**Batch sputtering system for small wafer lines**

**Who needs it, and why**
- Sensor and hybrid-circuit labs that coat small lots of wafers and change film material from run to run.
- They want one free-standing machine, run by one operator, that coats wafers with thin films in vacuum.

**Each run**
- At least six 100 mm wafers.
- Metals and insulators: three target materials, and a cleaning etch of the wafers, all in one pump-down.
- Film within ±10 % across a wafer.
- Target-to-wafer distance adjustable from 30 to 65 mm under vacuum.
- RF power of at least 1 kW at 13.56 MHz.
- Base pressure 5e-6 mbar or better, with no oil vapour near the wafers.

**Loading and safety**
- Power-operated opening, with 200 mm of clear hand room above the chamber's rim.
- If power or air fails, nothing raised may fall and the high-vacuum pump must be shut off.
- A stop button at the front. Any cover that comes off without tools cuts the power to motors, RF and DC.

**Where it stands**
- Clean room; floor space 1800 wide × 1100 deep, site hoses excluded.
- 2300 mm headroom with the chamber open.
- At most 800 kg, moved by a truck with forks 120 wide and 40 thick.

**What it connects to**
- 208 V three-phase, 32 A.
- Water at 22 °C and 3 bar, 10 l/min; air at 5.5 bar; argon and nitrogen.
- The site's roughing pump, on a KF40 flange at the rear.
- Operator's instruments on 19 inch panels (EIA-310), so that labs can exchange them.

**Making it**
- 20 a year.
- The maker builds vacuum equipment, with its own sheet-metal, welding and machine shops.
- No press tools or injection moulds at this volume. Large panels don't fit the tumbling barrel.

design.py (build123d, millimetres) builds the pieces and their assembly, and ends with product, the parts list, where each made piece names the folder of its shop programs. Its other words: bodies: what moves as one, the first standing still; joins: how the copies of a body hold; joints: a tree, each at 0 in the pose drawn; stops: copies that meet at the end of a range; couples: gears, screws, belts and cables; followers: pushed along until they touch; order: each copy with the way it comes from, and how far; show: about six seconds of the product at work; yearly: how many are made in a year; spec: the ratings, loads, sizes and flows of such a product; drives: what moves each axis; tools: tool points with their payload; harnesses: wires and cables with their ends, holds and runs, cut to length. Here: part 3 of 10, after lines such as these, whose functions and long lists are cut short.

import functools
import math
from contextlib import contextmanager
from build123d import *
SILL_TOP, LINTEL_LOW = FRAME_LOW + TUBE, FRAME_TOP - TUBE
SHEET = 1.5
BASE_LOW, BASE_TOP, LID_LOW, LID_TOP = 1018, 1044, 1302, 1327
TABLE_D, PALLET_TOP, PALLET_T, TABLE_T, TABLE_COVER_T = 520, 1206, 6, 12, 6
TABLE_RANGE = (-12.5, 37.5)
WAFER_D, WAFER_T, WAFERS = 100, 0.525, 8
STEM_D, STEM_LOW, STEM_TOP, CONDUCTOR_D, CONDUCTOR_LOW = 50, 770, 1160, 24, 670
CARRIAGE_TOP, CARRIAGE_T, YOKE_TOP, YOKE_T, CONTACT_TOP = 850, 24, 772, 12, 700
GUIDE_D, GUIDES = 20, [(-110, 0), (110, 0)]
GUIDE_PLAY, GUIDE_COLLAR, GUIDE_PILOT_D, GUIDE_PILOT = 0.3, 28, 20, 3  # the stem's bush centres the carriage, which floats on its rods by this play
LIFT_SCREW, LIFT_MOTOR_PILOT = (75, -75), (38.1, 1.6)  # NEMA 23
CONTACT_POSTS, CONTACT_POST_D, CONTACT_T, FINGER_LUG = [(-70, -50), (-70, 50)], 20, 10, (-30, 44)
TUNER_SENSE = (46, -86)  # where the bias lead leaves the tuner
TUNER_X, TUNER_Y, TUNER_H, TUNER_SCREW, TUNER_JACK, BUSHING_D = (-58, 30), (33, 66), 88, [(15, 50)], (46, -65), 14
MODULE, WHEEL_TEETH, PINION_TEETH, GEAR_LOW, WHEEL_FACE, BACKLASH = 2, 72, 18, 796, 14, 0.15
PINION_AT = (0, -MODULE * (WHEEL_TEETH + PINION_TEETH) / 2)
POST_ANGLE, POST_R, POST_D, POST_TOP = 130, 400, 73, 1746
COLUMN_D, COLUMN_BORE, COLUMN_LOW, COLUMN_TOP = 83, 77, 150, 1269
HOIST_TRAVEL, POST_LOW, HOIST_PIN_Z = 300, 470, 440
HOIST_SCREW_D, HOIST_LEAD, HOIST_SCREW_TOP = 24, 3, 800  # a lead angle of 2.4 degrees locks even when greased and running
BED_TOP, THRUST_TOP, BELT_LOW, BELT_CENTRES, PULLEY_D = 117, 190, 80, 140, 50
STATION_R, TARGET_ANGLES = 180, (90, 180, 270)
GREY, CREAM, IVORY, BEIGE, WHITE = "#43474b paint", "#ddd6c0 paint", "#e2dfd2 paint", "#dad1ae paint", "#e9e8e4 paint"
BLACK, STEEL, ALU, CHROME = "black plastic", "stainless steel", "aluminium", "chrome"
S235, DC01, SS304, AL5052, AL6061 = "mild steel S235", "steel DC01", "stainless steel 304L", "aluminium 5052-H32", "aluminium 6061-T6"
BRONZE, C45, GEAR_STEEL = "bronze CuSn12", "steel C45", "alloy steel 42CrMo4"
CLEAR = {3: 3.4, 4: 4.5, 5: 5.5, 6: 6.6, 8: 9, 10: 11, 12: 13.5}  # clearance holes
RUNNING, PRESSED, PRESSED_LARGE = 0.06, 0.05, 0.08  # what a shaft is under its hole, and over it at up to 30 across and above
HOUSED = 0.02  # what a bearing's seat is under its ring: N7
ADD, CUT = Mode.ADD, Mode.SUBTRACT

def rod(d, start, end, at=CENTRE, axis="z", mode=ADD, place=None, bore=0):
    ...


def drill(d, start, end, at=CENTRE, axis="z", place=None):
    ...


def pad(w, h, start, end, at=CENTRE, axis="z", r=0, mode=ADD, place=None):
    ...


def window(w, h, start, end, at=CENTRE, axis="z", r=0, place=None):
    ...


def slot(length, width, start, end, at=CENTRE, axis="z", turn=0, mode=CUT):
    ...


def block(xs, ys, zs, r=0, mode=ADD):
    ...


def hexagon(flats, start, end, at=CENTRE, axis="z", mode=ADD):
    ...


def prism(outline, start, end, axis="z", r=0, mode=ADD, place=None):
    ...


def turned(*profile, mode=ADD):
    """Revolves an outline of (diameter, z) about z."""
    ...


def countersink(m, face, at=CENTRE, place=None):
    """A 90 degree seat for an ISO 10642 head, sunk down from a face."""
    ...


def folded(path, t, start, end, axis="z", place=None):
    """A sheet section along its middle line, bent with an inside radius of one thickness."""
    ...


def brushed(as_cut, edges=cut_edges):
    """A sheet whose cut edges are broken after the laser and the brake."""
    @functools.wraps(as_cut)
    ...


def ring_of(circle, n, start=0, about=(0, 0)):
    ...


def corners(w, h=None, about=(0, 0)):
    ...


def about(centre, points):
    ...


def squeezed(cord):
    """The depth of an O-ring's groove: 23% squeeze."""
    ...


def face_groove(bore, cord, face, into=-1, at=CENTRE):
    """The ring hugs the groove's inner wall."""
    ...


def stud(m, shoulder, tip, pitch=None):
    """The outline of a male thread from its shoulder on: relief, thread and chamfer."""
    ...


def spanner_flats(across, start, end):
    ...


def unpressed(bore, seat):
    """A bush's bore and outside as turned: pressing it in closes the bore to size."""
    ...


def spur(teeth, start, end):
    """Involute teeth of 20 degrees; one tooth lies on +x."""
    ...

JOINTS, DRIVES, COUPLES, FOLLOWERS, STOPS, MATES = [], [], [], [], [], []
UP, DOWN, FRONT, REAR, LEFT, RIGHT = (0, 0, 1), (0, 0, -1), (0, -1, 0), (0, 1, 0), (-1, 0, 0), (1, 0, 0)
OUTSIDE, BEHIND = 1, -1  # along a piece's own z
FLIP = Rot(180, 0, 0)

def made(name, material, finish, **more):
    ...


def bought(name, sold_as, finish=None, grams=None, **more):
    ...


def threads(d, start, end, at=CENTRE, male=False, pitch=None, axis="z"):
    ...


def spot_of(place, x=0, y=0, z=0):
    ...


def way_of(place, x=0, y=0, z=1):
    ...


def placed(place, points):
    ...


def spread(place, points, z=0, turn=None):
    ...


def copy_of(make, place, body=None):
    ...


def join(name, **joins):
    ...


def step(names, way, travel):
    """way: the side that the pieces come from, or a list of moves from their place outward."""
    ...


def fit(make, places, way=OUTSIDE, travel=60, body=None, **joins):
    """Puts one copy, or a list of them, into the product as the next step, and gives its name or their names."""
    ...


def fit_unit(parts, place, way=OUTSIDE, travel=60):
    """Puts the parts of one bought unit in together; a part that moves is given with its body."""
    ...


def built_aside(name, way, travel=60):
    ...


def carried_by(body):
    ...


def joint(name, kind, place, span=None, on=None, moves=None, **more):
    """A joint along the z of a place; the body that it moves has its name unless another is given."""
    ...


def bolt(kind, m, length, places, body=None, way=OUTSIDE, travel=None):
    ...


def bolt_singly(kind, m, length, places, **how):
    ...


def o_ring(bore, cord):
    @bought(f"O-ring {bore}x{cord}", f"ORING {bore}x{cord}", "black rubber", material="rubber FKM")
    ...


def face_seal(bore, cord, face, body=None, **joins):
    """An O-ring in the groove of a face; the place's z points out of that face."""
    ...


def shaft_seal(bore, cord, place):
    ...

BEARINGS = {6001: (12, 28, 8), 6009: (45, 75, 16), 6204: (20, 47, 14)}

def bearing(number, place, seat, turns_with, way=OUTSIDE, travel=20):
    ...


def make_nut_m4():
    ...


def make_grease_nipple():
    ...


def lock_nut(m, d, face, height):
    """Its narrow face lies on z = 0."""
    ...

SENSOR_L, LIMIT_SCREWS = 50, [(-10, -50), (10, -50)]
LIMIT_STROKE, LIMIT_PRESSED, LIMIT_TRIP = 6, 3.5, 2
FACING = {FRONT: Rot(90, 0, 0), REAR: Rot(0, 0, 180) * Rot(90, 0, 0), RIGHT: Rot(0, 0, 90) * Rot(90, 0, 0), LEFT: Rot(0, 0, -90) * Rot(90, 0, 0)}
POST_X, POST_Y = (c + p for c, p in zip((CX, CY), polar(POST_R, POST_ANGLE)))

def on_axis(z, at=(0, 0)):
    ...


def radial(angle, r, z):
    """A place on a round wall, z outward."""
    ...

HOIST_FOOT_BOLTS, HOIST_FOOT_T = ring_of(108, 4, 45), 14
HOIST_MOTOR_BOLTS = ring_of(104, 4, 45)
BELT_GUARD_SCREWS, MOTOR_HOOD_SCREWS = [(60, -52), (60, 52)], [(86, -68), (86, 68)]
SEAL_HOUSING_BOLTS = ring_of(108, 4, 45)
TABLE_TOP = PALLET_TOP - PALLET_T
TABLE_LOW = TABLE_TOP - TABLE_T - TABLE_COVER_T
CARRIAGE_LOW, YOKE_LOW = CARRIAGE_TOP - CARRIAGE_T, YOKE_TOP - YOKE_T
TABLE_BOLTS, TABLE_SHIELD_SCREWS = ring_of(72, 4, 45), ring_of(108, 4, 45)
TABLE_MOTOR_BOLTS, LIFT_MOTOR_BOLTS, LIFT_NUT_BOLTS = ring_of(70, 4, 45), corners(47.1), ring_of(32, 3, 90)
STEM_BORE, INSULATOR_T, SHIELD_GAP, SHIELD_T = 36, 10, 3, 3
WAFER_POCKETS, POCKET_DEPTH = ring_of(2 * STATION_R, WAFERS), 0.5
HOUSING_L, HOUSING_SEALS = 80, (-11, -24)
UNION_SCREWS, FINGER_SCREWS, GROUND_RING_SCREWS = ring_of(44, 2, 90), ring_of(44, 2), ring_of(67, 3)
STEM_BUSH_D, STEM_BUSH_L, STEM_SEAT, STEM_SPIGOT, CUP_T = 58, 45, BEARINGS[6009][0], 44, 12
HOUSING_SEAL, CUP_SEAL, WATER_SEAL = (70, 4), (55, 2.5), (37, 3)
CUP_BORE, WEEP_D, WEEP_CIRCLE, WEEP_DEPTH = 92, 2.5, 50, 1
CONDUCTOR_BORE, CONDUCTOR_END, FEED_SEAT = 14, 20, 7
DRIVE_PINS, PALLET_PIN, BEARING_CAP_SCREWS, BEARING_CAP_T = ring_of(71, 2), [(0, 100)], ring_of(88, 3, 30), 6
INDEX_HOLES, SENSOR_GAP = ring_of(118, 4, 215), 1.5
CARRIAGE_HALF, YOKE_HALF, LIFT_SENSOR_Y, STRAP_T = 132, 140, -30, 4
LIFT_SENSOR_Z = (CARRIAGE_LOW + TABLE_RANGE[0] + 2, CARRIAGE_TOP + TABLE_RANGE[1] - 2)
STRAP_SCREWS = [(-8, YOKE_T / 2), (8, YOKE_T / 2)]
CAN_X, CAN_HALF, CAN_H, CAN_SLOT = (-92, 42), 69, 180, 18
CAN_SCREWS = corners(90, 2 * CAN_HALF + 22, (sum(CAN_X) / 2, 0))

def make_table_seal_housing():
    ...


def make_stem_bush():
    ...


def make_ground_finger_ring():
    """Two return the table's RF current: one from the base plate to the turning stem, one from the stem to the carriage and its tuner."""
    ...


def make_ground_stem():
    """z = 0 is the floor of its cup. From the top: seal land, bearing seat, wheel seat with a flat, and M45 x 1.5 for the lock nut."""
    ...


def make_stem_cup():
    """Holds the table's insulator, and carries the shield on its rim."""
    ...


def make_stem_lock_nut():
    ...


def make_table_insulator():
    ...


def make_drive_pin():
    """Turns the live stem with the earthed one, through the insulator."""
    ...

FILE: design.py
@made("Stem insulator", "PEEK", "#c9b99a plastic")
def make_stem_insulator():
    with BuildPart() as p:
        turned((CONDUCTOR_D + 0.2, -INSULATOR_T), (44, -INSULATOR_T), (44, 0), (STEM_BORE - 0.2, 0), (STEM_BORE - 0.2, 29), (STEM_BORE - 2.2, 30), (CONDUCTOR_D + 0.2, 30))
    return p.part


CONDUCTOR_L, CONDUCTOR_FLANGE, CONDUCTOR_NECK = TABLE_LOW - CONDUCTOR_LOW, STEM_TOP + INSULATOR_T - TABLE_LOW, STEM_LOW - 38 - TABLE_LOW


@made("RF stem", SS304, STEEL)
def make_rf_stem():
    """Carries RF to the table, and the water back round the feed tube; z = 0 is the table's underside. M24 x 1.5 takes the nuts, M20 x 1.5 the rotary union."""
    with BuildPart() as p:
        turned((CONDUCTOR_BORE, -4), (CONDUCTOR_END - 0.1, -4), (CONDUCTOR_END - 0.1, CONDUCTOR_FLANGE), (CONDUCTOR_D, CONDUCTOR_FLANGE), (CONDUCTOR_D, CONDUCTOR_NECK + 1), (CONDUCTOR_D - 2, CONDUCTOR_NECK),
               (CONDUCTOR_END, CONDUCTOR_NECK), (CONDUCTOR_END, 1 - CONDUCTOR_L), (CONDUCTOR_END - 2, -CONDUCTOR_L), (CONDUCTOR_BORE, -CONDUCTOR_L))
    return p.part

@made("RF stem flange", SS304, STEEL)
def make_rf_stem_flange():
    """The inner ring seals the water, the outer ones the vacuum. The groove between them is open to the air down the stem, where a leak shows."""
    d = CUP_BORE - 2 * SHIELD_GAP
    with BuildPart() as p:
        turned((34, 0), (d, 0), (d, CONDUCTOR_FLANGE), (CONDUCTOR_END, CONDUCTOR_FLANGE), (CONDUCTOR_END, -4), (34, -4))
        face_groove(*WATER_SEAL, 0)
        face_groove(*CUP_SEAL, 0)
        face_groove(*CUP_SEAL, CONDUCTOR_FLANGE, 1)
        rod(WEEP_CIRCLE + WEEP_D, -WEEP_DEPTH, 0, mode=CUT, bore=WEEP_CIRCLE - WEEP_D)
        rod(WEEP_CIRCLE + WEEP_D, CONDUCTOR_FLANGE, CONDUCTOR_FLANGE + WEEP_DEPTH, mode=CUT, bore=CONDUCTOR_D)
        drill(2, CONDUCTOR_FLANGE, 0, ring_of(WEEP_CIRCLE, 2, 90))
        drill(6, CONDUCTOR_FLANGE, 0, TABLE_BOLTS)
        drill(5.2, CONDUCTOR_FLANGE, CONDUCTOR_FLANGE + 6, DRIVE_PINS)
    return p.part


@bought("Thin nut M24", "ISO4035 M24x1.5")
def make_thin_nut_m24():
    with BuildPart() as p:
        hexagon(36, 0, 12)
        drill(24, 0, 12)
    return p.part


WATER_RING, WATER_DEPTH, WATER_SPOKE, WATER_RETURN, FEED_TUBE = 20, 6, 10, -13, (8, 5)
WATER_SPOKES = [(0, STATION_R), (-STATION_R, WATER_RETURN)]


@made("Table", AL6061, ALU)
def make_table():
    """Water runs out along +x, round both halves of the ring under the wafers, and back along -x."""
    with BuildPart() as p:
        turned((0, 0), (TABLE_D, 0), (TABLE_D, TABLE_T), (39.8, TABLE_T), (39.8, TABLE_T + 3), (36, TABLE_T + PALLET_T - 1), (0, TABLE_T + PALLET_T - 1))
        rod(2 * STATION_R + WATER_RING, 0, WATER_DEPTH, mode=CUT, bore=2 * STATION_R - WATER_RING)
        for left, right in WATER_SPOKES:
            slot(right - left + WATER_SPOKE, WATER_SPOKE, 0, WATER_DEPTH, [((left + right) / 2, 0)])
        drill(CLEAR[6], 0, TABLE_T, TABLE_BOLTS)
        drill(11, TABLE_T - 6.5, TABLE_T, TABLE_BOLTS)
        drill(6, TABLE_T - 7, TABLE_T, PALLET_PIN)
    return p.part


@bought("Pallet pin", "ISO2338 6x12", STEEL, material="stainless steel 304")
def make_pallet_pin():
    with BuildPart() as p:
        turned((0, 0), (4.8, 0), (6, 0.6), (6, 11.4), (4.8, 12), (0, 12))
    return p.part


@made("Table cover", AL6061, ALU)
def make_table_cover():
    with BuildPart() as p:
        rod(TABLE_D, 0, TABLE_COVER_T)
        drill(FEED_SEAT, 0, TABLE_COVER_T)
        drill(8, 0, TABLE_COVER_T, [(WATER_RETURN, 0)])
        drill(CLEAR[6], 0, TABLE_COVER_T, TABLE_BOLTS)
    return p.part


@made("Water feed tube", SS304, STEEL)
def make_water_feed_tube():
    """Its spigot is knurled, as it is pressed in under water."""
    low, (d, bore) = -CONDUCTOR_L - 20, FEED_TUBE
    with BuildPart() as p:
        turned((bore, low), (d, low), (d, 0), (FEED_SEAT + PRESSED, 0), (FEED_SEAT + PRESSED, TABLE_COVER_T - 0.8), (FEED_SEAT - 0.5, TABLE_COVER_T), (bore, TABLE_COVER_T))
    return p.part


SHIELD_BORE, SHIELD_HOLE, SHIELD_H = TABLE_D + 2 * SHIELD_GAP, CUP_BORE + 2, 24


@made("Table shield", "aluminium 3003-H14", ALU)
def make_table_shield():
    d, t = SHIELD_BORE + 2 * SHIELD_T, SHIELD_T
    with BuildPart() as p:
        turned((SHIELD_HOLE, 0), (d, 0), (d, SHIELD_H), (SHIELD_BORE, SHIELD_H), (SHIELD_BORE, t), (SHIELD_HOLE, t))
        fillet(p.edges().filter_by(GeomType.CIRCLE).group_by(Axis.Z)[1].sort_by(SortBy.RADIUS)[-1], t)
        fillet(p.edges().filter_by(GeomType.CIRCLE).group_by(Axis.Z)[0].sort_by(SortBy.RADIUS)[-1], 2 * t)
        drill(CLEAR[3], 0, t, TABLE_SHIELD_SCREWS)
        countersink(3, t, TABLE_SHIELD_SCREWS)
    return p.part


@made("Pallet", AL6061, ALU)
def make_pallet():
    with BuildPart() as p:
        rod(TABLE_D, 0, PALLET_T, bore=40)
        drill(6.5, 0, PALLET_T, PALLET_PIN)
        drill(WAFER_D + 1, PALLET_T - POCKET_DEPTH, PALLET_T, WAFER_POCKETS)  # wafer pocket 100
    return p.part


@bought("Wafer", "silicon wafer 100 mm", "#5d6470 plastic", 9.6, prop=True)
def make_wafer():
    flat = math.sqrt((WAFER_D / 2) ** 2 - (32.5 / 2) ** 2)
    with BuildPart() as p:
        rod(WAFER_D, 0, WAFER_T)
        window(40, 10, 0, WAFER_T, [(0, -flat - 5)])
    return p.part


GUIDE_L, BUSH_TOP, GUIDE_SEAT = BASE_LOW - YOKE_TOP, 50, 28
GUIDE_PILOT_END = GUIDE_L + GUIDE_PILOT - 0.3
GUIDE_STOP = CARRIAGE_TOP + BUSH_TOP + TABLE_RANGE[1] - YOKE_TOP
GUIDE_FLATS = (24, GUIDE_L - 50, GUIDE_L - 34)


@made("Guide rod", C45, CHROME, threads=threads(10, GUIDE_PILOT_END + 3, GUIDE_PILOT_END + 14, male=True))
def make_guide_rod():
    """Its pilot is located by a bored seat in the base plate; its collar squares it there, and is the lift's upper stop."""
    d, pilot, tip = GUIDE_D - GUIDE_PLAY, GUIDE_PILOT_D - 0.04, GUIDE_PILOT_END + 14
    with BuildPart() as p:
        turned((0, 0), (GUIDE_D - 2, 0), (d, 2), (d, GUIDE_STOP - 3), (GUIDE_D - 1, GUIDE_STOP - 3), (GUIDE_D - 1, GUIDE_STOP), (GUIDE_COLLAR, GUIDE_STOP), (GUIDE_COLLAR, GUIDE_L),
               (pilot, GUIDE_L), (pilot, GUIDE_PILOT_END - 0.5), (pilot - 1, GUIDE_PILOT_END), *stud(10, GUIDE_PILOT_END, tip), (0, tip))
        drill(8, 0, 18)
        spanner_flats(*GUIDE_FLATS)
    return p.part


@made("Guide bush", BRONZE, "bronze")
def make_guide_bush():
    """Its tail meets the yoke as the lift's lower stop."""
    tail, d = YOKE_TOP - TABLE_RANGE[0] - CARRIAGE_TOP, GUIDE_SEAT + PRESSED
    with BuildPart() as p:
        turned((GUIDE_D, tail), (GUIDE_SEAT - 0.5, tail), (GUIDE_SEAT - 0.5, -CARRIAGE_T - 1), (d, -CARRIAGE_T), (d, 0), (34, 0), (34, BUSH_TOP), (GUIDE_D, BUSH_TOP))
    return p.part


CARRIAGE_FRONT, GREASE_WAY_Z = -126, 18


@made("Carriage", AL6061, ALU)
def make_carriage():
    _, seat, width = BEARINGS[6009]
    with BuildPart() as p:
        block((-CARRIAGE_HALF, CARRIAGE_HALF), (CARRIAGE_FRONT, 76), (0, CARRIAGE_T), r=15)
        drill(68, 0, CARRIAGE_T)
        drill(seat, CARRIAGE_T - width, CARRIAGE_T)
        drill(GUIDE_SEAT, 0, CARRIAGE_T, GUIDES)
        drill(24, 0, CARRIAGE_T, [PINION_AT])
        drill(5, CARRIAGE_T - 14, CARRIAGE_T, about(PINION_AT, TABLE_MOTOR_BOLTS) + BEARING_CAP_SCREWS)
        drill(22.2, 0, CARRIAGE_T, [LIFT_SCREW])
        drill(4, 0, 17, about(LIFT_SCREW, LIFT_NUT_BOLTS))
        drill(CLEAR[6], 0, CARRIAGE_T, CONTACT_POSTS)
        drill(8, 0, CARRIAGE_T, INDEX_HOLES[:1])  # M8 x 1
        drill(4.2, CARRIAGE_FRONT, LIFT_SCREW[1], [(LIFT_SCREW[0], GREASE_WAY_Z)], "y")
        drill(5, CARRIAGE_FRONT, CARRIAGE_FRONT + 6, [(LIFT_SCREW[0], GREASE_WAY_Z)], "y")
    return p.part


@made("Bearing cap", AL6061, ALU)
def make_bearing_cap():
    """Holds the table's bearing down against the air, which pushes the stem into the chamber, and carries a finger ring."""
    with BuildPart() as p:
        rod(100, 0, BEARING_CAP_T, bore=57)
        drill(CLEAR[5], 0, BEARING_CAP_T, BEARING_CAP_SCREWS)
        drill(4, 0, BEARING_CAP_T, GROUND_RING_SCREWS)
    return p.part


@bought("Position sensor", "inductive proximity switch M8 x 1 with lock nut, 24 V, range 2 on all metals", CHROME, 25, threads=threads(8, 0, SENSOR_L, male=True, pitch=1))
def make_position_sensor():
    """One sees a hole in the table's wheel at each station, two see the carriage's edge just before its stops. The sensing face is z = 0."""
    nut = YOKE_HALF + STRAP_T - CARRIAGE_HALF - SENSOR_GAP
    with BuildPart() as p:
        rod(8, 0, SENSOR_L)
        hexagon(13, nut, nut + 4)
    return p.part


@made("Sensor strap", S235, "zinc steel")
def make_sensor_strap():
    with BuildPart() as p:
        block((-15, 15), (0, LIFT_SENSOR_Z[1] - YOKE_LOW + 12.5), (0, STRAP_T), r=3)
        drill(CLEAR[4], 0, STRAP_T, STRAP_SCREWS)
        drill(8, 0, STRAP_T, [(0, z - YOKE_LOW) for z in LIFT_SENSOR_Z])  # M8 x 1
    return p.part


@made("Lift yoke", AL6061, ALU)
def make_lift_yoke():
    with BuildPart() as p:
        block((-YOKE_HALF, YOKE_HALF), (-115, 90), (0, YOKE_T), r=15)
        drill(60, 0, YOKE_T)
        drill(CONTACT_POST_D + 4, 0, YOKE_T, CONTACT_POSTS)
        drill(LIFT_MOTOR_PILOT[0] + 0.2, 0, YOKE_T, [LIFT_SCREW])
        drill(CLEAR[8], 0, YOKE_T, GUIDES)
        drill(5, 0, YOKE_T, about(LIFT_SCREW, LIFT_MOTOR_BOLTS))
        drill(4, 0, YOKE_T, CAN_SCREWS)
        drill(4, YOKE_HALF - 10, YOKE_HALF, about((LIFT_SENSOR_Y, 0), STRAP_SCREWS), "x")
    return p.part


def contact_can(side):
    """Half of the earthed box round the live end of the stem; the hoses rise and fall in the slot between the halves' left ends."""
    (left, right), y, m = CAN_X, side * CAN_HALF, SHEET / 2
    with BuildPart() as p:
        folded([(left, side * CAN_SLOT / 2), (left, y), (right, y), (right, side * 0.25)], SHEET, 5 - CAN_H, -5)
        folded([(y + side * 19, -m), (y, -m), (y, m - CAN_H), (side * 0.25, m - CAN_H)], SHEET, left + 4, right - 4, "x")
        drill(CLEAR[4], -SHEET, 0, CAN_SCREWS)
    return p.part


@made("Front contact can", AL5052, ALU)
def make_front_contact_can():
    return contact_can(-1)


@made("Rear contact can", AL5052, ALU)
def make_rear_contact_can():
    """The tuner's plug and bias lead rise and fall in its slot."""
    low, high = TABLE_RANGE
    with BuildPart() as p:
        add(contact_can(1))
        for width, (y, z) in ((24, TUNER_JACK), (10, TUNER_SENSE)):
            slot(high - low + width, width, CAN_X[0] - SHEET, CAN_X[0] + SHEET, [(y, CONTACT_TOP + z + (low + high) / 2 - YOKE_LOW)], "x", 90)
    return p.part


def gear_hub(d, face, top, root=1):
    """Stands on a gear's face, with a radius at its root."""
    with BuildSketch(Plane.XZ) as sketch:
        Polygon((0, face - root), (d / 2 + 2 * root, face - root), (d / 2 + 2 * root, face), (d / 2, face), (d / 2, top), (0, top), align=None)
        fillet(sketch.vertices().sort_by_distance((d / 2, face))[0], root)
    revolve(sketch.sketch, Axis.Z)


@made("Table wheel", GEAR_STEEL, "blackened steel")
def make_table_wheel():
    with BuildPart() as p:
        spur(WHEEL_TEETH, 0, WHEEL_FACE)
        gear_hub(68, WHEEL_FACE, 28)
        gear_hub(53, 28, CARRIAGE_TOP - BEARINGS[6009][2] - GEAR_LOW)
        drill(STEM_SEAT, 0, 40)
        drill(10, 0, WHEEL_FACE, INDEX_HOLES)
        drill(6, 0, 34, [(0, 21)], "x")
    return p.part


@made("Table pinion", GEAR_STEEL, "blackened steel")
def make_table_pinion():
    with BuildPart() as p:
        spur(PINION_TEETH, -1, WHEEL_FACE + 1)
        gear_hub(26, WHEEL_FACE + 1, 27)
        drill(10, -1, 27)
        drill(4, 0, 13, [(0, 21)], "x")
    return p.part


def motor_shaft(d, length, inside=20):
    """An output shaft with a flat toward +x."""
    with BuildPart() as p:
        rod(d, -inside, length)
        window(2, d, max(length - 32, 4), length, [(d / 2 + 0.5, 0)])
    return p.part


TABLE_MOTOR = "geared motor 60 square, 24 V 25 W, 40 rpm, 3 N m"


@bought("Table motor case", TABLE_MOTOR, "black paint", 1200)
def make_table_motor_case():
    with BuildPart() as p:
        pad(60, 60, -40, 0, r=4)
        rod(56, -105, -40)
        drill(10.1, -21, 0)
        drill(CLEAR[5], -30, 0, TABLE_MOTOR_BOLTS)
        drill(11, -40, -30, TABLE_MOTOR_BOLTS)
    return p.part


@bought("Table motor shaft", TABLE_MOTOR, STEEL, 50)
def make_table_motor_shaft():
    return motor_shaft(10, CARRIAGE_TOP - GEAR_LOW)


LIFT_MOTOR = "NEMA 23 stepper with 1 N m spring-applied brake, Tr12x3 lead screw and flanged nut, 24 V 2.8 A, 1.9 N m"


@bought("Lift motor case", LIFT_MOTOR, "black paint", 1400)
def make_lift_motor_case():
    with BuildPart() as p:
        pad(56.4, 56.4, -76, 0, r=4)
        window(12, 12, -76, -5, corners(49))
        rod(LIFT_MOTOR_PILOT[0], 0, LIFT_MOTOR_PILOT[1])
        drill(12.1, -21, LIFT_MOTOR_PILOT[1])
        drill(CLEAR[5], -5, 0, LIFT_MOTOR_BOLTS)
        rod(54, -116, -76)  # brake, which shuts whenever the drive is dead
    return p.part


@bought("Lift screw", LIFT_MOTOR, STEEL, 130)
def make_lift_screw():
    with BuildPart() as p:
        rod(12, -20, 140)
    return p.part


@bought("Lift nut", LIFT_MOTOR, "bronze", 110)
def make_lift_nut():
    with BuildPart() as p:
        turned((12.1, -6), (42, -6), (42, 0), (22, 0), (22, 22), (12.1, 22))
        drill(CLEAR[4], -6, 0, LIFT_NUT_BOLTS)
        drill(3, -12, 0, [(0, GREASE_WAY_Z)], "y")
    return p.part


@made("Contact post", AL6061, ALU)
def make_contact_post():
    """The rear one earths the table's tuner to the carriage."""
    length = CARRIAGE_LOW - CONTACT_TOP
    with BuildPart() as p:
        rod(CONTACT_POST_D, 0, length)
        drill(6, 0, 23)
        drill(6, length - 23, length)
    return p.part


@made("Contact plate", "phenolic laminate", "#8a4a2c plastic")
def make_contact_plate():
    with BuildPart() as p:
        prism([(-84, -64), (-50, -64), (34, -32), (34, 64), (-84, 64)], -CONTACT_T, 0, r=8)
        drill(24, -CONTACT_T, 0)
        drill(CLEAR[6], -CONTACT_T, 0, CONTACT_POSTS[:1])
        drill(BUSHING_D + 0.5, -CONTACT_T, 0, [CONTACT_POSTS[1], FINGER_LUG])
        drill(CLEAR[4], -CONTACT_T, 0, UNION_SCREWS + TUNER_SCREW)
        drill(4, -CONTACT_T, 0, FINGER_SCREWS)
    return p.part


@bought("RF finger ring", "silvered beryllium-copper spring-finger contact ring for a 20 mm shaft, 40 A, with bolting lug", "silver", 85)
def make_rf_finger_ring():
    """One feeds the table's stem, the other earths the shutter's hub. The fingers are drawn as they lie on the shaft"""
    x, y = FINGER_LUG
    with BuildPart() as p:
        rod(32, 0, 12)
        slot(56, 14, 0, 4, mode=ADD)
        slot(math.hypot(x, y) + 14, 14, 0, 4, [(x / 2, y / 2)], turn=math.degrees(math.atan2(y, x)), mode=ADD)
        drill(20.1, 0, 12)
        drill(CLEAR[4], 0, 4, FINGER_SCREWS + [FINGER_LUG])
    return p.part


N_THREAD, JACK_L = dict(d=15.88, pitch=1.058), 19  # type N, 5/8-24


@bought("Table tuner", "fixed RF matching module, 13.56 MHz 1.5 kW, 50 ohm N jack to a 750 pF electrode at 40 A, with blocking capacitor, and on its electrode side an RF choke and 1000:1 bias divider with a screened lead", ALU, 450,
        threads=threads(4, 0, 9, [FINGER_LUG], male=True) + threads(4, -CONTACT_T, -CONTACT_T - 12, TUNER_SCREW) + threads(start=TUNER_X[0], end=TUNER_X[0] - JACK_L, at=[TUNER_JACK], male=True, axis="x", **N_THREAD))
def make_table_tuner():
    """Its tapped coil resonates with the table and its shield: their 23 A at 500 V stay in this short loop, and the cable carries 5 A at full power.
    The bias divider hangs on the live stud, beyond the blocking capacitor. z = 0 is the contact plate's upper face."""
    face, mouth, (x, y) = TUNER_X[0], TUNER_X[0] - JACK_L, CONTACT_POSTS[1]
    with BuildPart() as p:
        block(TUNER_X, TUNER_Y, (-CONTACT_T - TUNER_H, -CONTACT_T), r=3)
        block((x - 11, face + 3), (y - 11, y + 11), (-CONTACT_T - 4, -CONTACT_T), r=3)
        rod(BUSHING_D, -CONTACT_T, 0, [(x, y)])  # earth boss, which seats on the post
        drill(CLEAR[6], -CONTACT_T - 4, 0, [(x, y)])
        rod(BUSHING_D, -CONTACT_T, 0, [FINGER_LUG])  # ceramic bushing round the live stud
        rod(4, 0, 9, [FINGER_LUG])
        drill(4, -CONTACT_T - 12, -CONTACT_T, TUNER_SCREW)
        rod(N_THREAD["d"], mouth, face, [TUNER_JACK], "x")
        drill(8.2, mouth, mouth + 9, [TUNER_JACK], "x")
    return p.part


ROTARY_UNION = "two-passage water rotary union, M20 x 1.5, 8 bar"
UNION_ROTOR_Z, UNION_PORTS = CONDUCTOR_LOW - CONTACT_TOP + 10, [(0, -27), (0, -72)]  # drain, feed


@bought("Rotary union case", ROTARY_UNION, "brass", 750, threads=threads(4, 0, -12, UNION_SCREWS))
def make_rotary_union_case():
    with BuildPart() as p:
        turned((0, -85), (44, -85), (44, -18), (54, -18), (54, 0), (30.1, 0), (30.1, -60), (0, -60))
        drill(4, -12, 0, UNION_SCREWS)
        rod(15, -42, -20, UNION_PORTS, "x")  # fittings for 10 mm hose
        drill(7, -42, 0, UNION_PORTS, "x")
        drill(36, UNION_PORTS[0][1] - 4, UNION_PORTS[0][1] + 4)
        drill(8, UNION_PORTS[1][1] - 4, -60)
    return p.part


@bought("Rotary union rotor", ROTARY_UNION, STEEL, 200, threads=threads(20, -2, UNION_ROTOR_Z, pitch=1.5))
def make_rotary_union_rotor():
    with BuildPart() as p:
        turned((20, -2), (30, -2), (30, -60), (8.1, -60), (8.1, -32), (14, -32), (14, UNION_ROTOR_Z), (20, UNION_ROTOR_Z))
        drill(7, -15, 15, UNION_PORTS[:1], "x")
    return p.part


INDEX_SENSOR = on_axis(GEAR_LOW + WHEEL_FACE + SENSOR_GAP, INDEX_HOLES[0])
TABLE_JACK = on_axis(CONTACT_TOP + TUNER_JACK[1], (TUNER_X[0], TUNER_JACK[0])) * FACING[LEFT]
LIFT_SENSORS = [on_axis(z, (CARRIAGE_HALF + SENSOR_GAP, LIFT_SENSOR_Y)) * FACING[RIGHT] for z in LIFT_SENSOR_Z]


def fit_table():
    under = on_axis(BASE_LOW)
    with built_aside("table seal", DOWN, 120):
        housing = fit(make_table_seal_housing, under)
        fit(make_stem_bush, under * Pos(0, 0, -HOUSING_L), DOWN, press=housing)
        for z in HOUSING_SEALS:
            shaft_seal(STEM_D, 4, under * Pos(0, 0, z))
        face_seal(*HOUSING_SEAL, under)
        fit(make_ground_finger_ring, under * Pos(0, 0, -HOUSING_L), DOWN)
        bolt("Pan", 4, 12, spread(under, GROUND_RING_SCREWS, -HOUSING_L - 4, FLIP))
    bolt("Cap", 8, 25, spread(under, SEAL_HOUSING_BOLTS, -15, FLIP), travel=120)
    rods = fit(make_guide_rod, spread(on_axis(YOKE_TOP), GUIDES), DOWN, 120)
    motor, pinion = on_axis(CARRIAGE_TOP, PINION_AT) * FLIP, on_axis(GEAR_LOW, PINION_AT)
    with carried_by("carriage"), built_aside("carriage", [(0, 0, -135), (0, -120, 0)]):
        carriage = fit(make_carriage, on_axis(CARRIAGE_LOW))
        bushes = fit(make_guide_bush, spread(on_axis(CARRIAGE_TOP), GUIDES), travel=80, press=carriage)
        inner = bearing(6009, on_axis(CARRIAGE_TOP - BEARINGS[6009][2]), carriage, "table")
        fit(make_bearing_cap, on_axis(CARRIAGE_TOP))
        bolt("Cap", 5, 16, spread(on_axis(CARRIAGE_TOP), BEARING_CAP_SCREWS, BEARING_CAP_T))
        fit(make_ground_finger_ring, on_axis(CARRIAGE_TOP + BEARING_CAP_T) * FLIP, UP)
        bolt("Pan", 4, 8, spread(on_axis(CARRIAGE_TOP + BEARING_CAP_T), GROUND_RING_SCREWS, 4))
        fit(make_position_sensor, INDEX_SENSOR, BEHIND)
        fit(make_grease_nipple, on_axis(CARRIAGE_LOW + GREASE_WAY_Z, (LIFT_SCREW[0], CARRIAGE_FRONT)) * FACING[FRONT])
        turner = fit_unit([make_table_motor_case, (make_table_motor_shaft, "table pinion")], motor, UP)
        bolt("Cap", 5, 40, spread(motor, TABLE_MOTOR_BOLTS, -30, FLIP))
        small = fit(make_table_pinion, pinion, DOWN, body="table pinion")
        bolt("Set", 4, 8, pinion * radial(90, 4.5 + 8, 21), "table pinion")
        nut = fit(make_lift_nut, on_axis(CARRIAGE_LOW, LIFT_SCREW), DOWN)
        bolt("Pan", 4, 20, spread(on_axis(CARRIAGE_LOW, LIFT_SCREW), LIFT_NUT_BOLTS, -6, FLIP))
        fit(make_contact_post, spread(on_axis(CONTACT_TOP), CONTACT_POSTS), DOWN)
        bolt("Cap", 6, 45, spread(on_axis(CARRIAGE_TOP), CONTACT_POSTS))
    with carried_by("table"):
        with built_aside("table", UP, 420):
            stem = fit(make_ground_stem, on_axis(STEM_TOP))
            fit(make_stem_cup, on_axis(STEM_TOP), weld=stem)
            face_seal(*CUP_SEAL, on_axis(STEM_TOP))
            fit(make_drive_pin, spread(on_axis(STEM_TOP), DRIVE_PINS), press=fit(make_table_insulator, on_axis(STEM_TOP)))
            fit(make_table_shield, on_axis(TABLE_LOW - SHIELD_GAP - SHIELD_T))
            bolt("Flat", 3, 10, spread(on_axis(TABLE_LOW - SHIELD_GAP), TABLE_SHIELD_SCREWS))
            with built_aside("RF stem", UP, 540):
                fit(make_rf_stem_flange, on_axis(TABLE_LOW), weld=fit(make_rf_stem, on_axis(TABLE_LOW)))
                for seal in (WATER_SEAL, CUP_SEAL):
                    face_seal(*seal, on_axis(TABLE_LOW))
                fit(o_ring(*CUP_SEAL), on_axis(STEM_TOP + INSULATOR_T + squeezed(CUP_SEAL[1]) / 2), DOWN, 520)
            fit(make_stem_insulator, on_axis(STEM_LOW), DOWN, 140)
            for k in (1, 2):  # the second nut locks the first
                fit(make_thin_nut_m24, on_axis(STEM_LOW - INSULATOR_T - 12 * k), DOWN, 100)
            with built_aside("cooled plate", UP, 560):
                cover = fit(make_table_cover, on_axis(TABLE_LOW))
                plate = fit(make_table, on_axis(TABLE_LOW + TABLE_COVER_T), braze=cover)
                fit(make_water_feed_tube, on_axis(TABLE_LOW), DOWN, press=cover)
                fit(make_pallet_pin, spread(on_axis(TABLE_TOP - 7), PALLET_PIN), press=plate)
            bolt("Cap", 6, 20, spread(on_axis(TABLE_TOP - 6.5), TABLE_BOLTS))
        join(stem, press=inner)
        wheel = fit(make_table_wheel, on_axis(GEAR_LOW), DOWN, 200)
        bolt("Set", 6, 12, on_axis(GEAR_LOW) * radial(90, STEM_SEAT / 2 - 1 + 12, 21))
        fit(make_stem_lock_nut, on_axis(GEAR_LOW) * FLIP, travel=160)
    yoke = fit(make_lift_yoke, on_axis(YOKE_LOW), [(0, 0, -123), (0, -120, 0)])
    bolt_singly("Cap", 8, 25, spread(on_axis(YOKE_LOW), GUIDES, 0, FLIP))
    lift = on_axis(YOKE_LOW, LIFT_SCREW)
    lifter = fit_unit([make_lift_motor_case, (make_lift_screw, "lift screw")], lift, DOWN, 150)
    bolt("Cap", 5, 16, spread(lift, LIFT_MOTOR_BOLTS, -5, FLIP))
    contact = on_axis(CONTACT_TOP)
    with carried_by("carriage"):
        with built_aside("table contact", DOWN, 80):
            fit(make_contact_plate, contact)
            fit(make_rf_finger_ring, contact)
            bolt("Pan", 4, 12, spread(contact, FINGER_SCREWS, 4))
            fit_unit([make_rotary_union_case, (make_rotary_union_rotor, "table")], contact * Pos(0, 0, -CONTACT_T), DOWN)
            fit(make_table_tuner, contact, DOWN)
            bolt("Pan", 4, 20, spread(contact, UNION_SCREWS + TUNER_SCREW))
            fit(make_nut_m4, contact * Pos(*FINGER_LUG, 4))
        bolt("Cap", 6, 20, contact * Pos(*CONTACT_POSTS[0], -CONTACT_T) * FLIP)
        bolt("Hex", 6, 25, contact * Pos(*CONTACT_POSTS[1], -CONTACT_T - 4) * FLIP, way=[(0, 0, -26), (-60, 0, 0)])
    fit(make_rear_contact_can, on_axis(YOKE_LOW), [(0, 0, -110), (-10, 0, 0), (0, 0, -80), (0, -200, 0)])
    bolt("Pan", 4, 12, spread(on_axis(YOKE_LOW), CAN_SCREWS[1::2], -SHEET, FLIP), travel=360)
    fit(make_rf_plug, TABLE_JACK, body="carriage")
    strap = on_axis(YOKE_LOW, (YOKE_HALF, LIFT_SENSOR_Y)) * FACING[RIGHT]
    with built_aside("lift sensors", RIGHT):
        fit(make_sensor_strap, strap)
        fit(make_position_sensor, LIFT_SENSORS)
    bolt("Pan", 4, 12, spread(strap, STRAP_SCREWS, STRAP_T))
    pallet = fit(make_pallet, on_axis(TABLE_TOP), body="table", rests=plate)
    pockets = spread(on_axis(PALLET_TOP - POCKET_DEPTH), WAFER_POCKETS)
    fit(make_wafer, pockets[::4], body="table", rests=pallet)  # a part batch
    MATES.append([pallet, "wafer pocket 100", spot_of(pockets[0]), list(UP)])
    joint("table lift", "slide", on_axis(CARRIAGE_TOP, GUIDES[0]), TABLE_RANGE, moves="carriage")
    STOPS.extend({"joint": "table lift", "at": at, "between": [bushes[0], stop]} for at, stop in zip(TABLE_RANGE, (yoke, rods[0])))
    joint("table turn", "hinge", on_axis(CARRIAGE_TOP), on="carriage", moves="table")
    joint("table pinion", "hinge", pinion, on="carriage")
    joint("lift screw", "hinge", lift)
    COUPLES.append({"follows": "table pinion", "drive": "table turn", "ratio": -WHEEL_TEETH / PINION_TEETH, "between": [small, wheel]})
    COUPLES.append({"follows": "lift screw", "drive": "table lift", "ratio": -360 / 3, "between": [lifter[1], nut], "unit": True})
    DRIVES.append({"joint": "table turn", "by": turner, "rated": 11.5, "peak": 17, "speed": 60})
    DRIVES.append({"joint": "table lift", "by": lifter, "rated": 1200, "peak": 1400, "speed": 2, "brake": True})


# ================================================================ hoist
HOIST = Pos(POST_X, POST_Y, 0)
POST_BORE, POST_SEAT, SLIDER_LOW, SLIDER_SPIGOT, PIN_ROOT = 59, 60, 410, 28, 31
PIN_D, HOIST_OVERRUN = 20, 2  # the slot stops the pin before a limit switch bottoms
HOIST_NUT_BOLTS, NUT_FLANGE_T, NUT_FLOAT = ring_of(54, 2, 45), 20, 10
NUT_PIN_Z = SLIDER_LOW - 11
NUT_SINK, NUT_STOP, RAIL_SETTING = 4, 7.5, 2  # under the landed head the nut sinks so far until the lower switch trips, and until the slot ends
LIMIT_Z = (NUT_PIN_Z - PIN_D / 2 - NUT_SINK + LIMIT_TRIP - LIMIT_PRESSED, HOIST_PIN_Z + HOIST_TRAVEL + PIN_D / 2)
SWITCH_RAIL_Z = (LIMIT_Z[0] - 100, LIMIT_Z[1] + 100)
BUSH_NIPPLE_Z = COLUMN_TOP - 30
SLOT_ENDS = (NUT_PIN_Z - PIN_D / 2 - NUT_STOP, LIMIT_Z[1] + HOIST_OVERRUN)
COLUMN_SLOT, COLUMN_SLOT_Z = (SLOT_ENDS[1] - SLOT_ENDS[0], PIN_D + 0.2), sum(SLOT_ENDS) / 2 - COLUMN_LOW
POST_SCREWS = [radial(angle, POST_D / 2, SLIDER_SPIGOT / 2) for angle in (0, 120, 240)]


@made("Hoist foot", S235, GREY)
def make_hoist_foot():
    """Holds the screw's two bearings; the column stands on its shoulder"""
    shoulder, top, seat, width = COLUMN_LOW - BED_TOP, THRUST_TOP - BED_TOP, BEARINGS[6204][1] - HOUSED, BEARINGS[6204][2]
    with BuildPart() as p:
        turned((seat, 0), (128, 0), (128, HOIST_FOOT_T), (COLUMN_D, HOIST_FOOT_T), (COLUMN_D, shoulder), (COLUMN_BORE - 0.1, shoulder), (COLUMN_BORE - 0.1, top - 2), (COLUMN_BORE - 3, top),
               (seat, top), (seat, top - width), (41, top - width), (41, width), (seat, width))
        drill(CLEAR[8], 0, HOIST_FOOT_T, HOIST_FOOT_BOLTS)
        drill(8, -COLUMN_D, COLUMN_D, [(0, shoulder + 16)], "y")
    return p.part


@made("Hoist column", S235, "#3d434d paint")
def make_hoist_column():
    with BuildPart() as p:
        rod(COLUMN_D, 0, COLUMN_TOP - COLUMN_LOW, bore=COLUMN_BORE)
        drill(CLEAR[8], -COLUMN_D, COLUMN_D, [(0, 16)], "y")
        slot(*COLUMN_SLOT, 0, COLUMN_D, [(0, COLUMN_SLOT_Z)], "y", 90)  # keeps the head from turning
        drill(4, 0, COLUMN_D, [(0, z - COLUMN_LOW) for z in SWITCH_RAIL_Z], "y")
        drill(5, 0, COLUMN_D, [(0, BUSH_NIPPLE_Z - COLUMN_LOW)], "y")
    return p.part

@made("Column bush", BRONZE, "bronze")
def make_column_bush():
    """A groove spreads the grease round the post"""
    (bore, seat), grease = unpressed(POST_D, COLUMN_BORE), BUSH_NIPPLE_Z - COLUMN_TOP
    with BuildPart() as p:
        turned((bore, 4), (COLUMN_D, 4), (COLUMN_D, 0), (seat, 0), (seat, -68), (COLUMN_BORE - 0.8, -70), (POST_D + 1, -70), (bore, -69))
        drill(POST_D + 1.2, grease - 2, grease + 2)
        drill(3, 0, COLUMN_D, [(0, grease)], "y")
    return p.part


POST_L = POST_TOP - 3 - POST_LOW


@made("Hoist post", C45, STEEL)
def make_hoist_post():
    d, socket = POST_D - 0.1, SLIDER_SPIGOT + 2
    with BuildPart() as p:
        turned((POST_SEAT, 0), (d, 0), (d, POST_L), (POST_SEAT, POST_L), (POST_SEAT, POST_L - 12), (POST_BORE, POST_L - 12), (POST_BORE, socket), (POST_SEAT, socket))
        for place in POST_SCREWS:
            drill(CLEAR[6], -8, 0, place=place)
            countersink(6, 0, place=place)
    return p.part


@made("Post cap", AL6061, ALU)
def make_post_cap():
    with BuildPart() as p:
        turned((0, -10), (POST_SEAT - 1, -10), (POST_SEAT + 0.07, -8.5), (POST_SEAT + 0.07, 0), (POST_D - 0.2, 0), (POST_D - 0.2, 2), (POST_D - 2.2, 3), (0, 3))
    return p.part


SLIDER_L = POST_LOW - SLIDER_LOW


@made("Hoist slider", BRONZE, "bronze", threads=threads(8, 20, PIN_ROOT, [(0, HOIST_PIN_Z - SLIDER_LOW)], axis="y"))
def make_hoist_slider():
    """The post's lower bearing. It only stands on the nut's flange, so that the head stays on its seal while the nut runs on down to its switch"""
    d, spigot, top, pin = COLUMN_BORE - 0.15, POST_SEAT - RUNNING, SLIDER_L + SLIDER_SPIGOT, [(0, HOIST_PIN_Z - SLIDER_LOW)]
    with BuildPart() as p:
        turned((40, 0), (d - 2, 0), (d, 2), (d, SLIDER_L - 1), (d - 2, SLIDER_L), (spigot, SLIDER_L), (spigot, top - 1), (spigot - 2, top), (40, top))
        drill(5, 0, 12, HOIST_NUT_BOLTS)
        drill(8, 0, COLUMN_D, pin, "y")
        drill(PIN_D, PIN_ROOT, COLUMN_D, pin, "y")
        for place in POST_SCREWS:
            drill(6, -20, 0, place=Pos(0, 0, SLIDER_L) * place)
    return p.part


PIN_L, PIN_WAY = 42, 12
PIN_FLATS = (17, PIN_L - 8, PIN_L)


@made("Hoist pin", C45, "blackened steel", threads=threads(8, -2, -10, male=True))
def make_hoist_pin():
    """Two run in the column's slot. The slider's trips the upper limit switch. The nut's leads grease to the thread, and trips the lower
    switch only once the nut has left the slider, so that the vacuum never loads the hoist"""
    with BuildPart() as p:
        turned((0, PIN_L), (PIN_D - RUNNING, PIN_L), (PIN_D - RUNNING, 0), *stud(8, 0, -10), (0, -10))
        spanner_flats(*PIN_FLATS)
        drill(3, -10, PIN_L)
        turned((0, PIN_WAY - 0.8), (4.2, PIN_WAY), (4.2, PIN_L), (0, PIN_L), mode=CUT)
        drill(5, PIN_L - 6, PIN_L)
    return p.part


HOIST_SCREW = "Tr24x3 lead screw with machined end, flanged bronze nut and safety nut"
PULLEY_SEAT, NUT_TENON, SAFETY_GAP = 15, (10, 6), 2


@bought("Hoist screw", HOIST_SCREW, STEEL, 2100, threads=threads(20, BED_TOP - THRUST_TOP - 14, BED_TOP - THRUST_TOP + 1, male=True, pitch=1))
def make_hoist_screw():
    """The lock nut passes over the pulley's seat."""
    low, thread = BELT_LOW - 14 - THRUST_TOP, BED_TOP - THRUST_TOP - 14
    with BuildPart() as p:
        turned((0, low), (PULLEY_SEAT, low), (PULLEY_SEAT, thread), (20, thread), (20, 0), (28, 0), (28, 8), (HOIST_SCREW_D, 8), (HOIST_SCREW_D, HOIST_SCREW_TOP - THRUST_TOP), (0, HOIST_SCREW_TOP - THRUST_TOP))
        window(2, PULLEY_SEAT, low, low + 30, [(PULLEY_SEAT / 2 + 0.5, 0)])
    return p.part


@bought("Hoist nut", HOIST_SCREW, "bronze", 730, threads=threads(8, PIN_ROOT, 18, [(0, NUT_PIN_Z - SLIDER_LOW)], axis="y"))
def make_hoist_nut():
    with BuildPart() as p:
        turned((HOIST_SCREW_D + 0.1, -NUT_FLANGE_T), (66, -NUT_FLANGE_T), (66, 0), (40 - RUNNING, 0), (40 - RUNNING, 40), (HOIST_SCREW_D + 0.1, 40))
        pad(7, NUT_TENON[0], -NUT_FLANGE_T - NUT_TENON[1], -NUT_FLANGE_T, ring_of(33, 2))
        drill(4, 0, 20, [(0, NUT_PIN_Z - SLIDER_LOW)], "y")
        drill(CLEAR[6], -NUT_FLANGE_T, 0, HOIST_NUT_BOLTS)
        window(30, 10, -NUT_FLANGE_T, 0, [(0, PIN_ROOT + 5)])  # seat of the pin
        drill(8, 18, PIN_ROOT, [(0, NUT_PIN_Z - SLIDER_LOW)], "y")
    return p.part


@bought("Safety nut", HOIST_SCREW, "bronze", 240)
def make_safety_nut():
    """Runs unloaded on the hoist nut's tenons, and catches the head within its gap if that nut's thread wears through"""
    top = -NUT_FLANGE_T - SAFETY_GAP
    with BuildPart() as p:
        rod(40, top - 36, top, bore=HOIST_SCREW_D + 0.1)
        window(40, NUT_TENON[0], top - NUT_TENON[1], top)
    return p.part


@bought("Shoulder screw", "shoulder screw ISO 7379, 6 x 30 with M5 thread and locking patch", "blackened steel", 7, threads=threads(5, 0, -9.5, male=True))
def make_shoulder_screw():
    """Keeps the hoist nut from turning, and lets it sink away from the slider"""
    shoulder = NUT_FLANGE_T + NUT_FLOAT
    with BuildPart() as p:
        turned((0, -9.5), (4, -9.5), (5, -9), (5, 0), (6, 0), (6, shoulder), (10, shoulder), (10, shoulder + 4.5), (0, shoulder + 4.5))
        hexagon(3, shoulder + 2, shoulder + 4.5, mode=CUT)
    return p.part


@bought("Screw lock nut", "bearing lock nut KMK4 with locking insert, M20 x 1", "blackened steel", 30, threads=threads(20, 0, 9, pitch=1))
def make_screw_lock_nut():
    return lock_nut(20, 32, 26, 9)


HOIST_MOTOR = "reversible geared motor 90 square with spring-applied brake, 208 V 120 W, 120 rpm, 8 N m"


@bought("Hoist motor case", HOIST_MOTOR, "#6f8599 paint", 5900)
def make_hoist_motor_case():
    """The brake on its tail is fed from the motor's terminals, and shuts whenever they are dead."""
    with BuildPart() as p:
        pad(90, 90, -68, 0, r=6)
        turned((0, -68), (88, -68), (88, -160), (118, -170), (118, -255), (104, -270), (84, -270), (84, -290), (0, -290))
        drill(15.1, -21, 0)
        drill(CLEAR[6], -33, 0, HOIST_MOTOR_BOLTS)
        drill(11, -68, -33, HOIST_MOTOR_BOLTS)
        pad(50, 60, -85, -50, [(0, -205)], "y", r=4)  # terminal box
    return p.part


@bought("Hoist motor shaft", HOIST_MOTOR, STEEL, 120)
def make_hoist_motor_shaft():
    return motor_shaft(15, BED_TOP - BELT_LOW + 14)


@bought("Hoist pulley", "HTD 5M pulley, 32 teeth, bore 15", ALU, 120, threads=threads(6, PULLEY_SEAT / 2, 19, [(0, -8)], axis="x"))
def make_hoist_pulley():
    """Its flanges keep the level belt from running off; teeth not drawn"""
    bore = PULLEY_SEAT + 0.03
    with BuildPart() as p:
        turned((bore, -14), (38, -14), (38, -2), (PULLEY_D, -2), (PULLEY_D, 17), (bore, 17))
        for z in (-2, 16):
            rod(PULLEY_D + 6, z, z + 1, bore=bore)
        drill(6, 0, 19, [(0, -8)], "x")
    return p.part


@bought("Hoist belt", "toothed belt HTD 440-5M-15", "black rubber", 25, material="rubber CR")
def make_hoist_belt():
    with BuildPart() as p:
        slot(BELT_CENTRES + PULLEY_D + 4, PULLEY_D + 4, 0, 15, mode=ADD)
        slot(BELT_CENTRES + PULLEY_D, PULLEY_D, 0, 15)
    return p.part


@made("Belt guard", DC01, GREY)
@brushed
def make_belt_guard():
    """A tray under the hoist bed, whose underside is z = 0"""
    m, floor, half, (left, right) = SHEET / 2, BELT_LOW - 19 - SILL_TOP, 40, (-40, BELT_CENTRES + 40)
    with BuildPart() as p:
        folded([(-half - 20, -m), (-half, -m), (-half, floor), (half, floor), (half, -m), (half + 20, -m)], SHEET, left + 4, right - 4, "x")
        folded([(left, -2), (left, floor), (right, floor), (right, -2)], SHEET, 4 - half, half - 4, "y")
        drill(CLEAR[5], -SHEET, 0, BELT_GUARD_SCREWS)
    return p.part


@made("Motor hood", AL5052, ALU)
def make_motor_hood():
    """Keeps drips from the water lines off the hoist motor; z = 0 is the hoist bed."""
    leg, height = MOTOR_HOOD_SCREWS[0][0] - 14, 298
    with BuildPart() as p:
        folded([(leg + 22, 1), (leg, 1), (leg, height - 18), (leg + 18, height), (BELT_CENTRES + 55, height), (BELT_CENTRES + 75, height - 20)], 2, -82, 82, "y")
        drill(CLEAR[6], 0, 2, MOTOR_HOOD_SCREWS)
    return p.part


def limit_places():
    """Both limit switches in the plane of their rail, plungers toward the pins."""
    return [Pos(0, LIMIT_Z[0], 4), Pos(0, LIMIT_Z[1], 4) * Rot(0, 0, 180)]


@made("Limit switch rail", S235, "zinc steel")
def make_limit_switch_rail():
    """Slides on its screws to set the switches; at any setting the lower one trips after the head has landed, within the nut's float"""
    mid = sum(SWITCH_RAIL_Z) / 2
    with BuildPart() as p:
        pad(40, SWITCH_RAIL_Z[1] - SWITCH_RAIL_Z[0] + 24, 0, 4, r=3)
        slot(COLUMN_SLOT[0] + 10, PIN_D + 4, 0, 4, turn=90)
        slot(CLEAR[4] + 2 * RAIL_SETTING, CLEAR[4], 0, 4, [(0, z - mid) for z in SWITCH_RAIL_Z], turn=90)
        drill(4, 0, 4, [at for place in limit_places() for at in placed(Pos(0, -mid) * place, LIMIT_SCREWS)])
    return p.part


LIMIT_SWITCH = "plunger limit switch with return spring, 250 V 5 A"


@bought("Limit switch", LIMIT_SWITCH, "#9a9c9a paint", 120)
def make_limit_switch():
    """The origin is the plunger's tip as it stands when pressed."""
    with BuildPart() as p:
        block((-15, 15), (-80, -12), (0, 26), r=3)
        drill(9.1, LIMIT_PRESSED - LIMIT_STROKE - 28, -12, [(0, 13)], "y")
        drill(CLEAR[4], 0, 16, LIMIT_SCREWS)
        drill(8.6, 16, 26, LIMIT_SCREWS)
    return p.part


@bought("Limit switch plunger", LIMIT_SWITCH, STEEL, 10)
def make_limit_switch_plunger():
    with BuildPart() as p:
        rod(9, -28, 0, [(0, 13)], "y")
    return p.part


def limit_switch(name, place, pressed_by, out=0):
    """out: how far its plunger stands out as drawn."""
    plunger = copy_of(make_limit_switch_plunger, place * Pos(0, out, 0), name)
    step([copy_of(make_limit_switch, place), plunger], way_of(place), 30)
    bolt("Pan", 4, 20, spread(place, LIMIT_SCREWS, 16), travel=35)
    joint(name, "slide", place * Pos(0, 0, 13) * Rot(-90, 0, 0), (LIMIT_PRESSED - LIMIT_STROKE - out, LIMIT_PRESSED - out))
    FOLLOWERS.append({"joint": name, "between": [plunger, pressed_by], "toward": 1})


@made("Post collar", C45, "#5a4034 paint")
def make_post_collar():
    with BuildPart() as p:
        rod(100, -22, 0, bore=POST_D)
        for angle in (0, 90):
            drill(10, -20, 1, place=radial(angle, 50, -11))
    return p.part
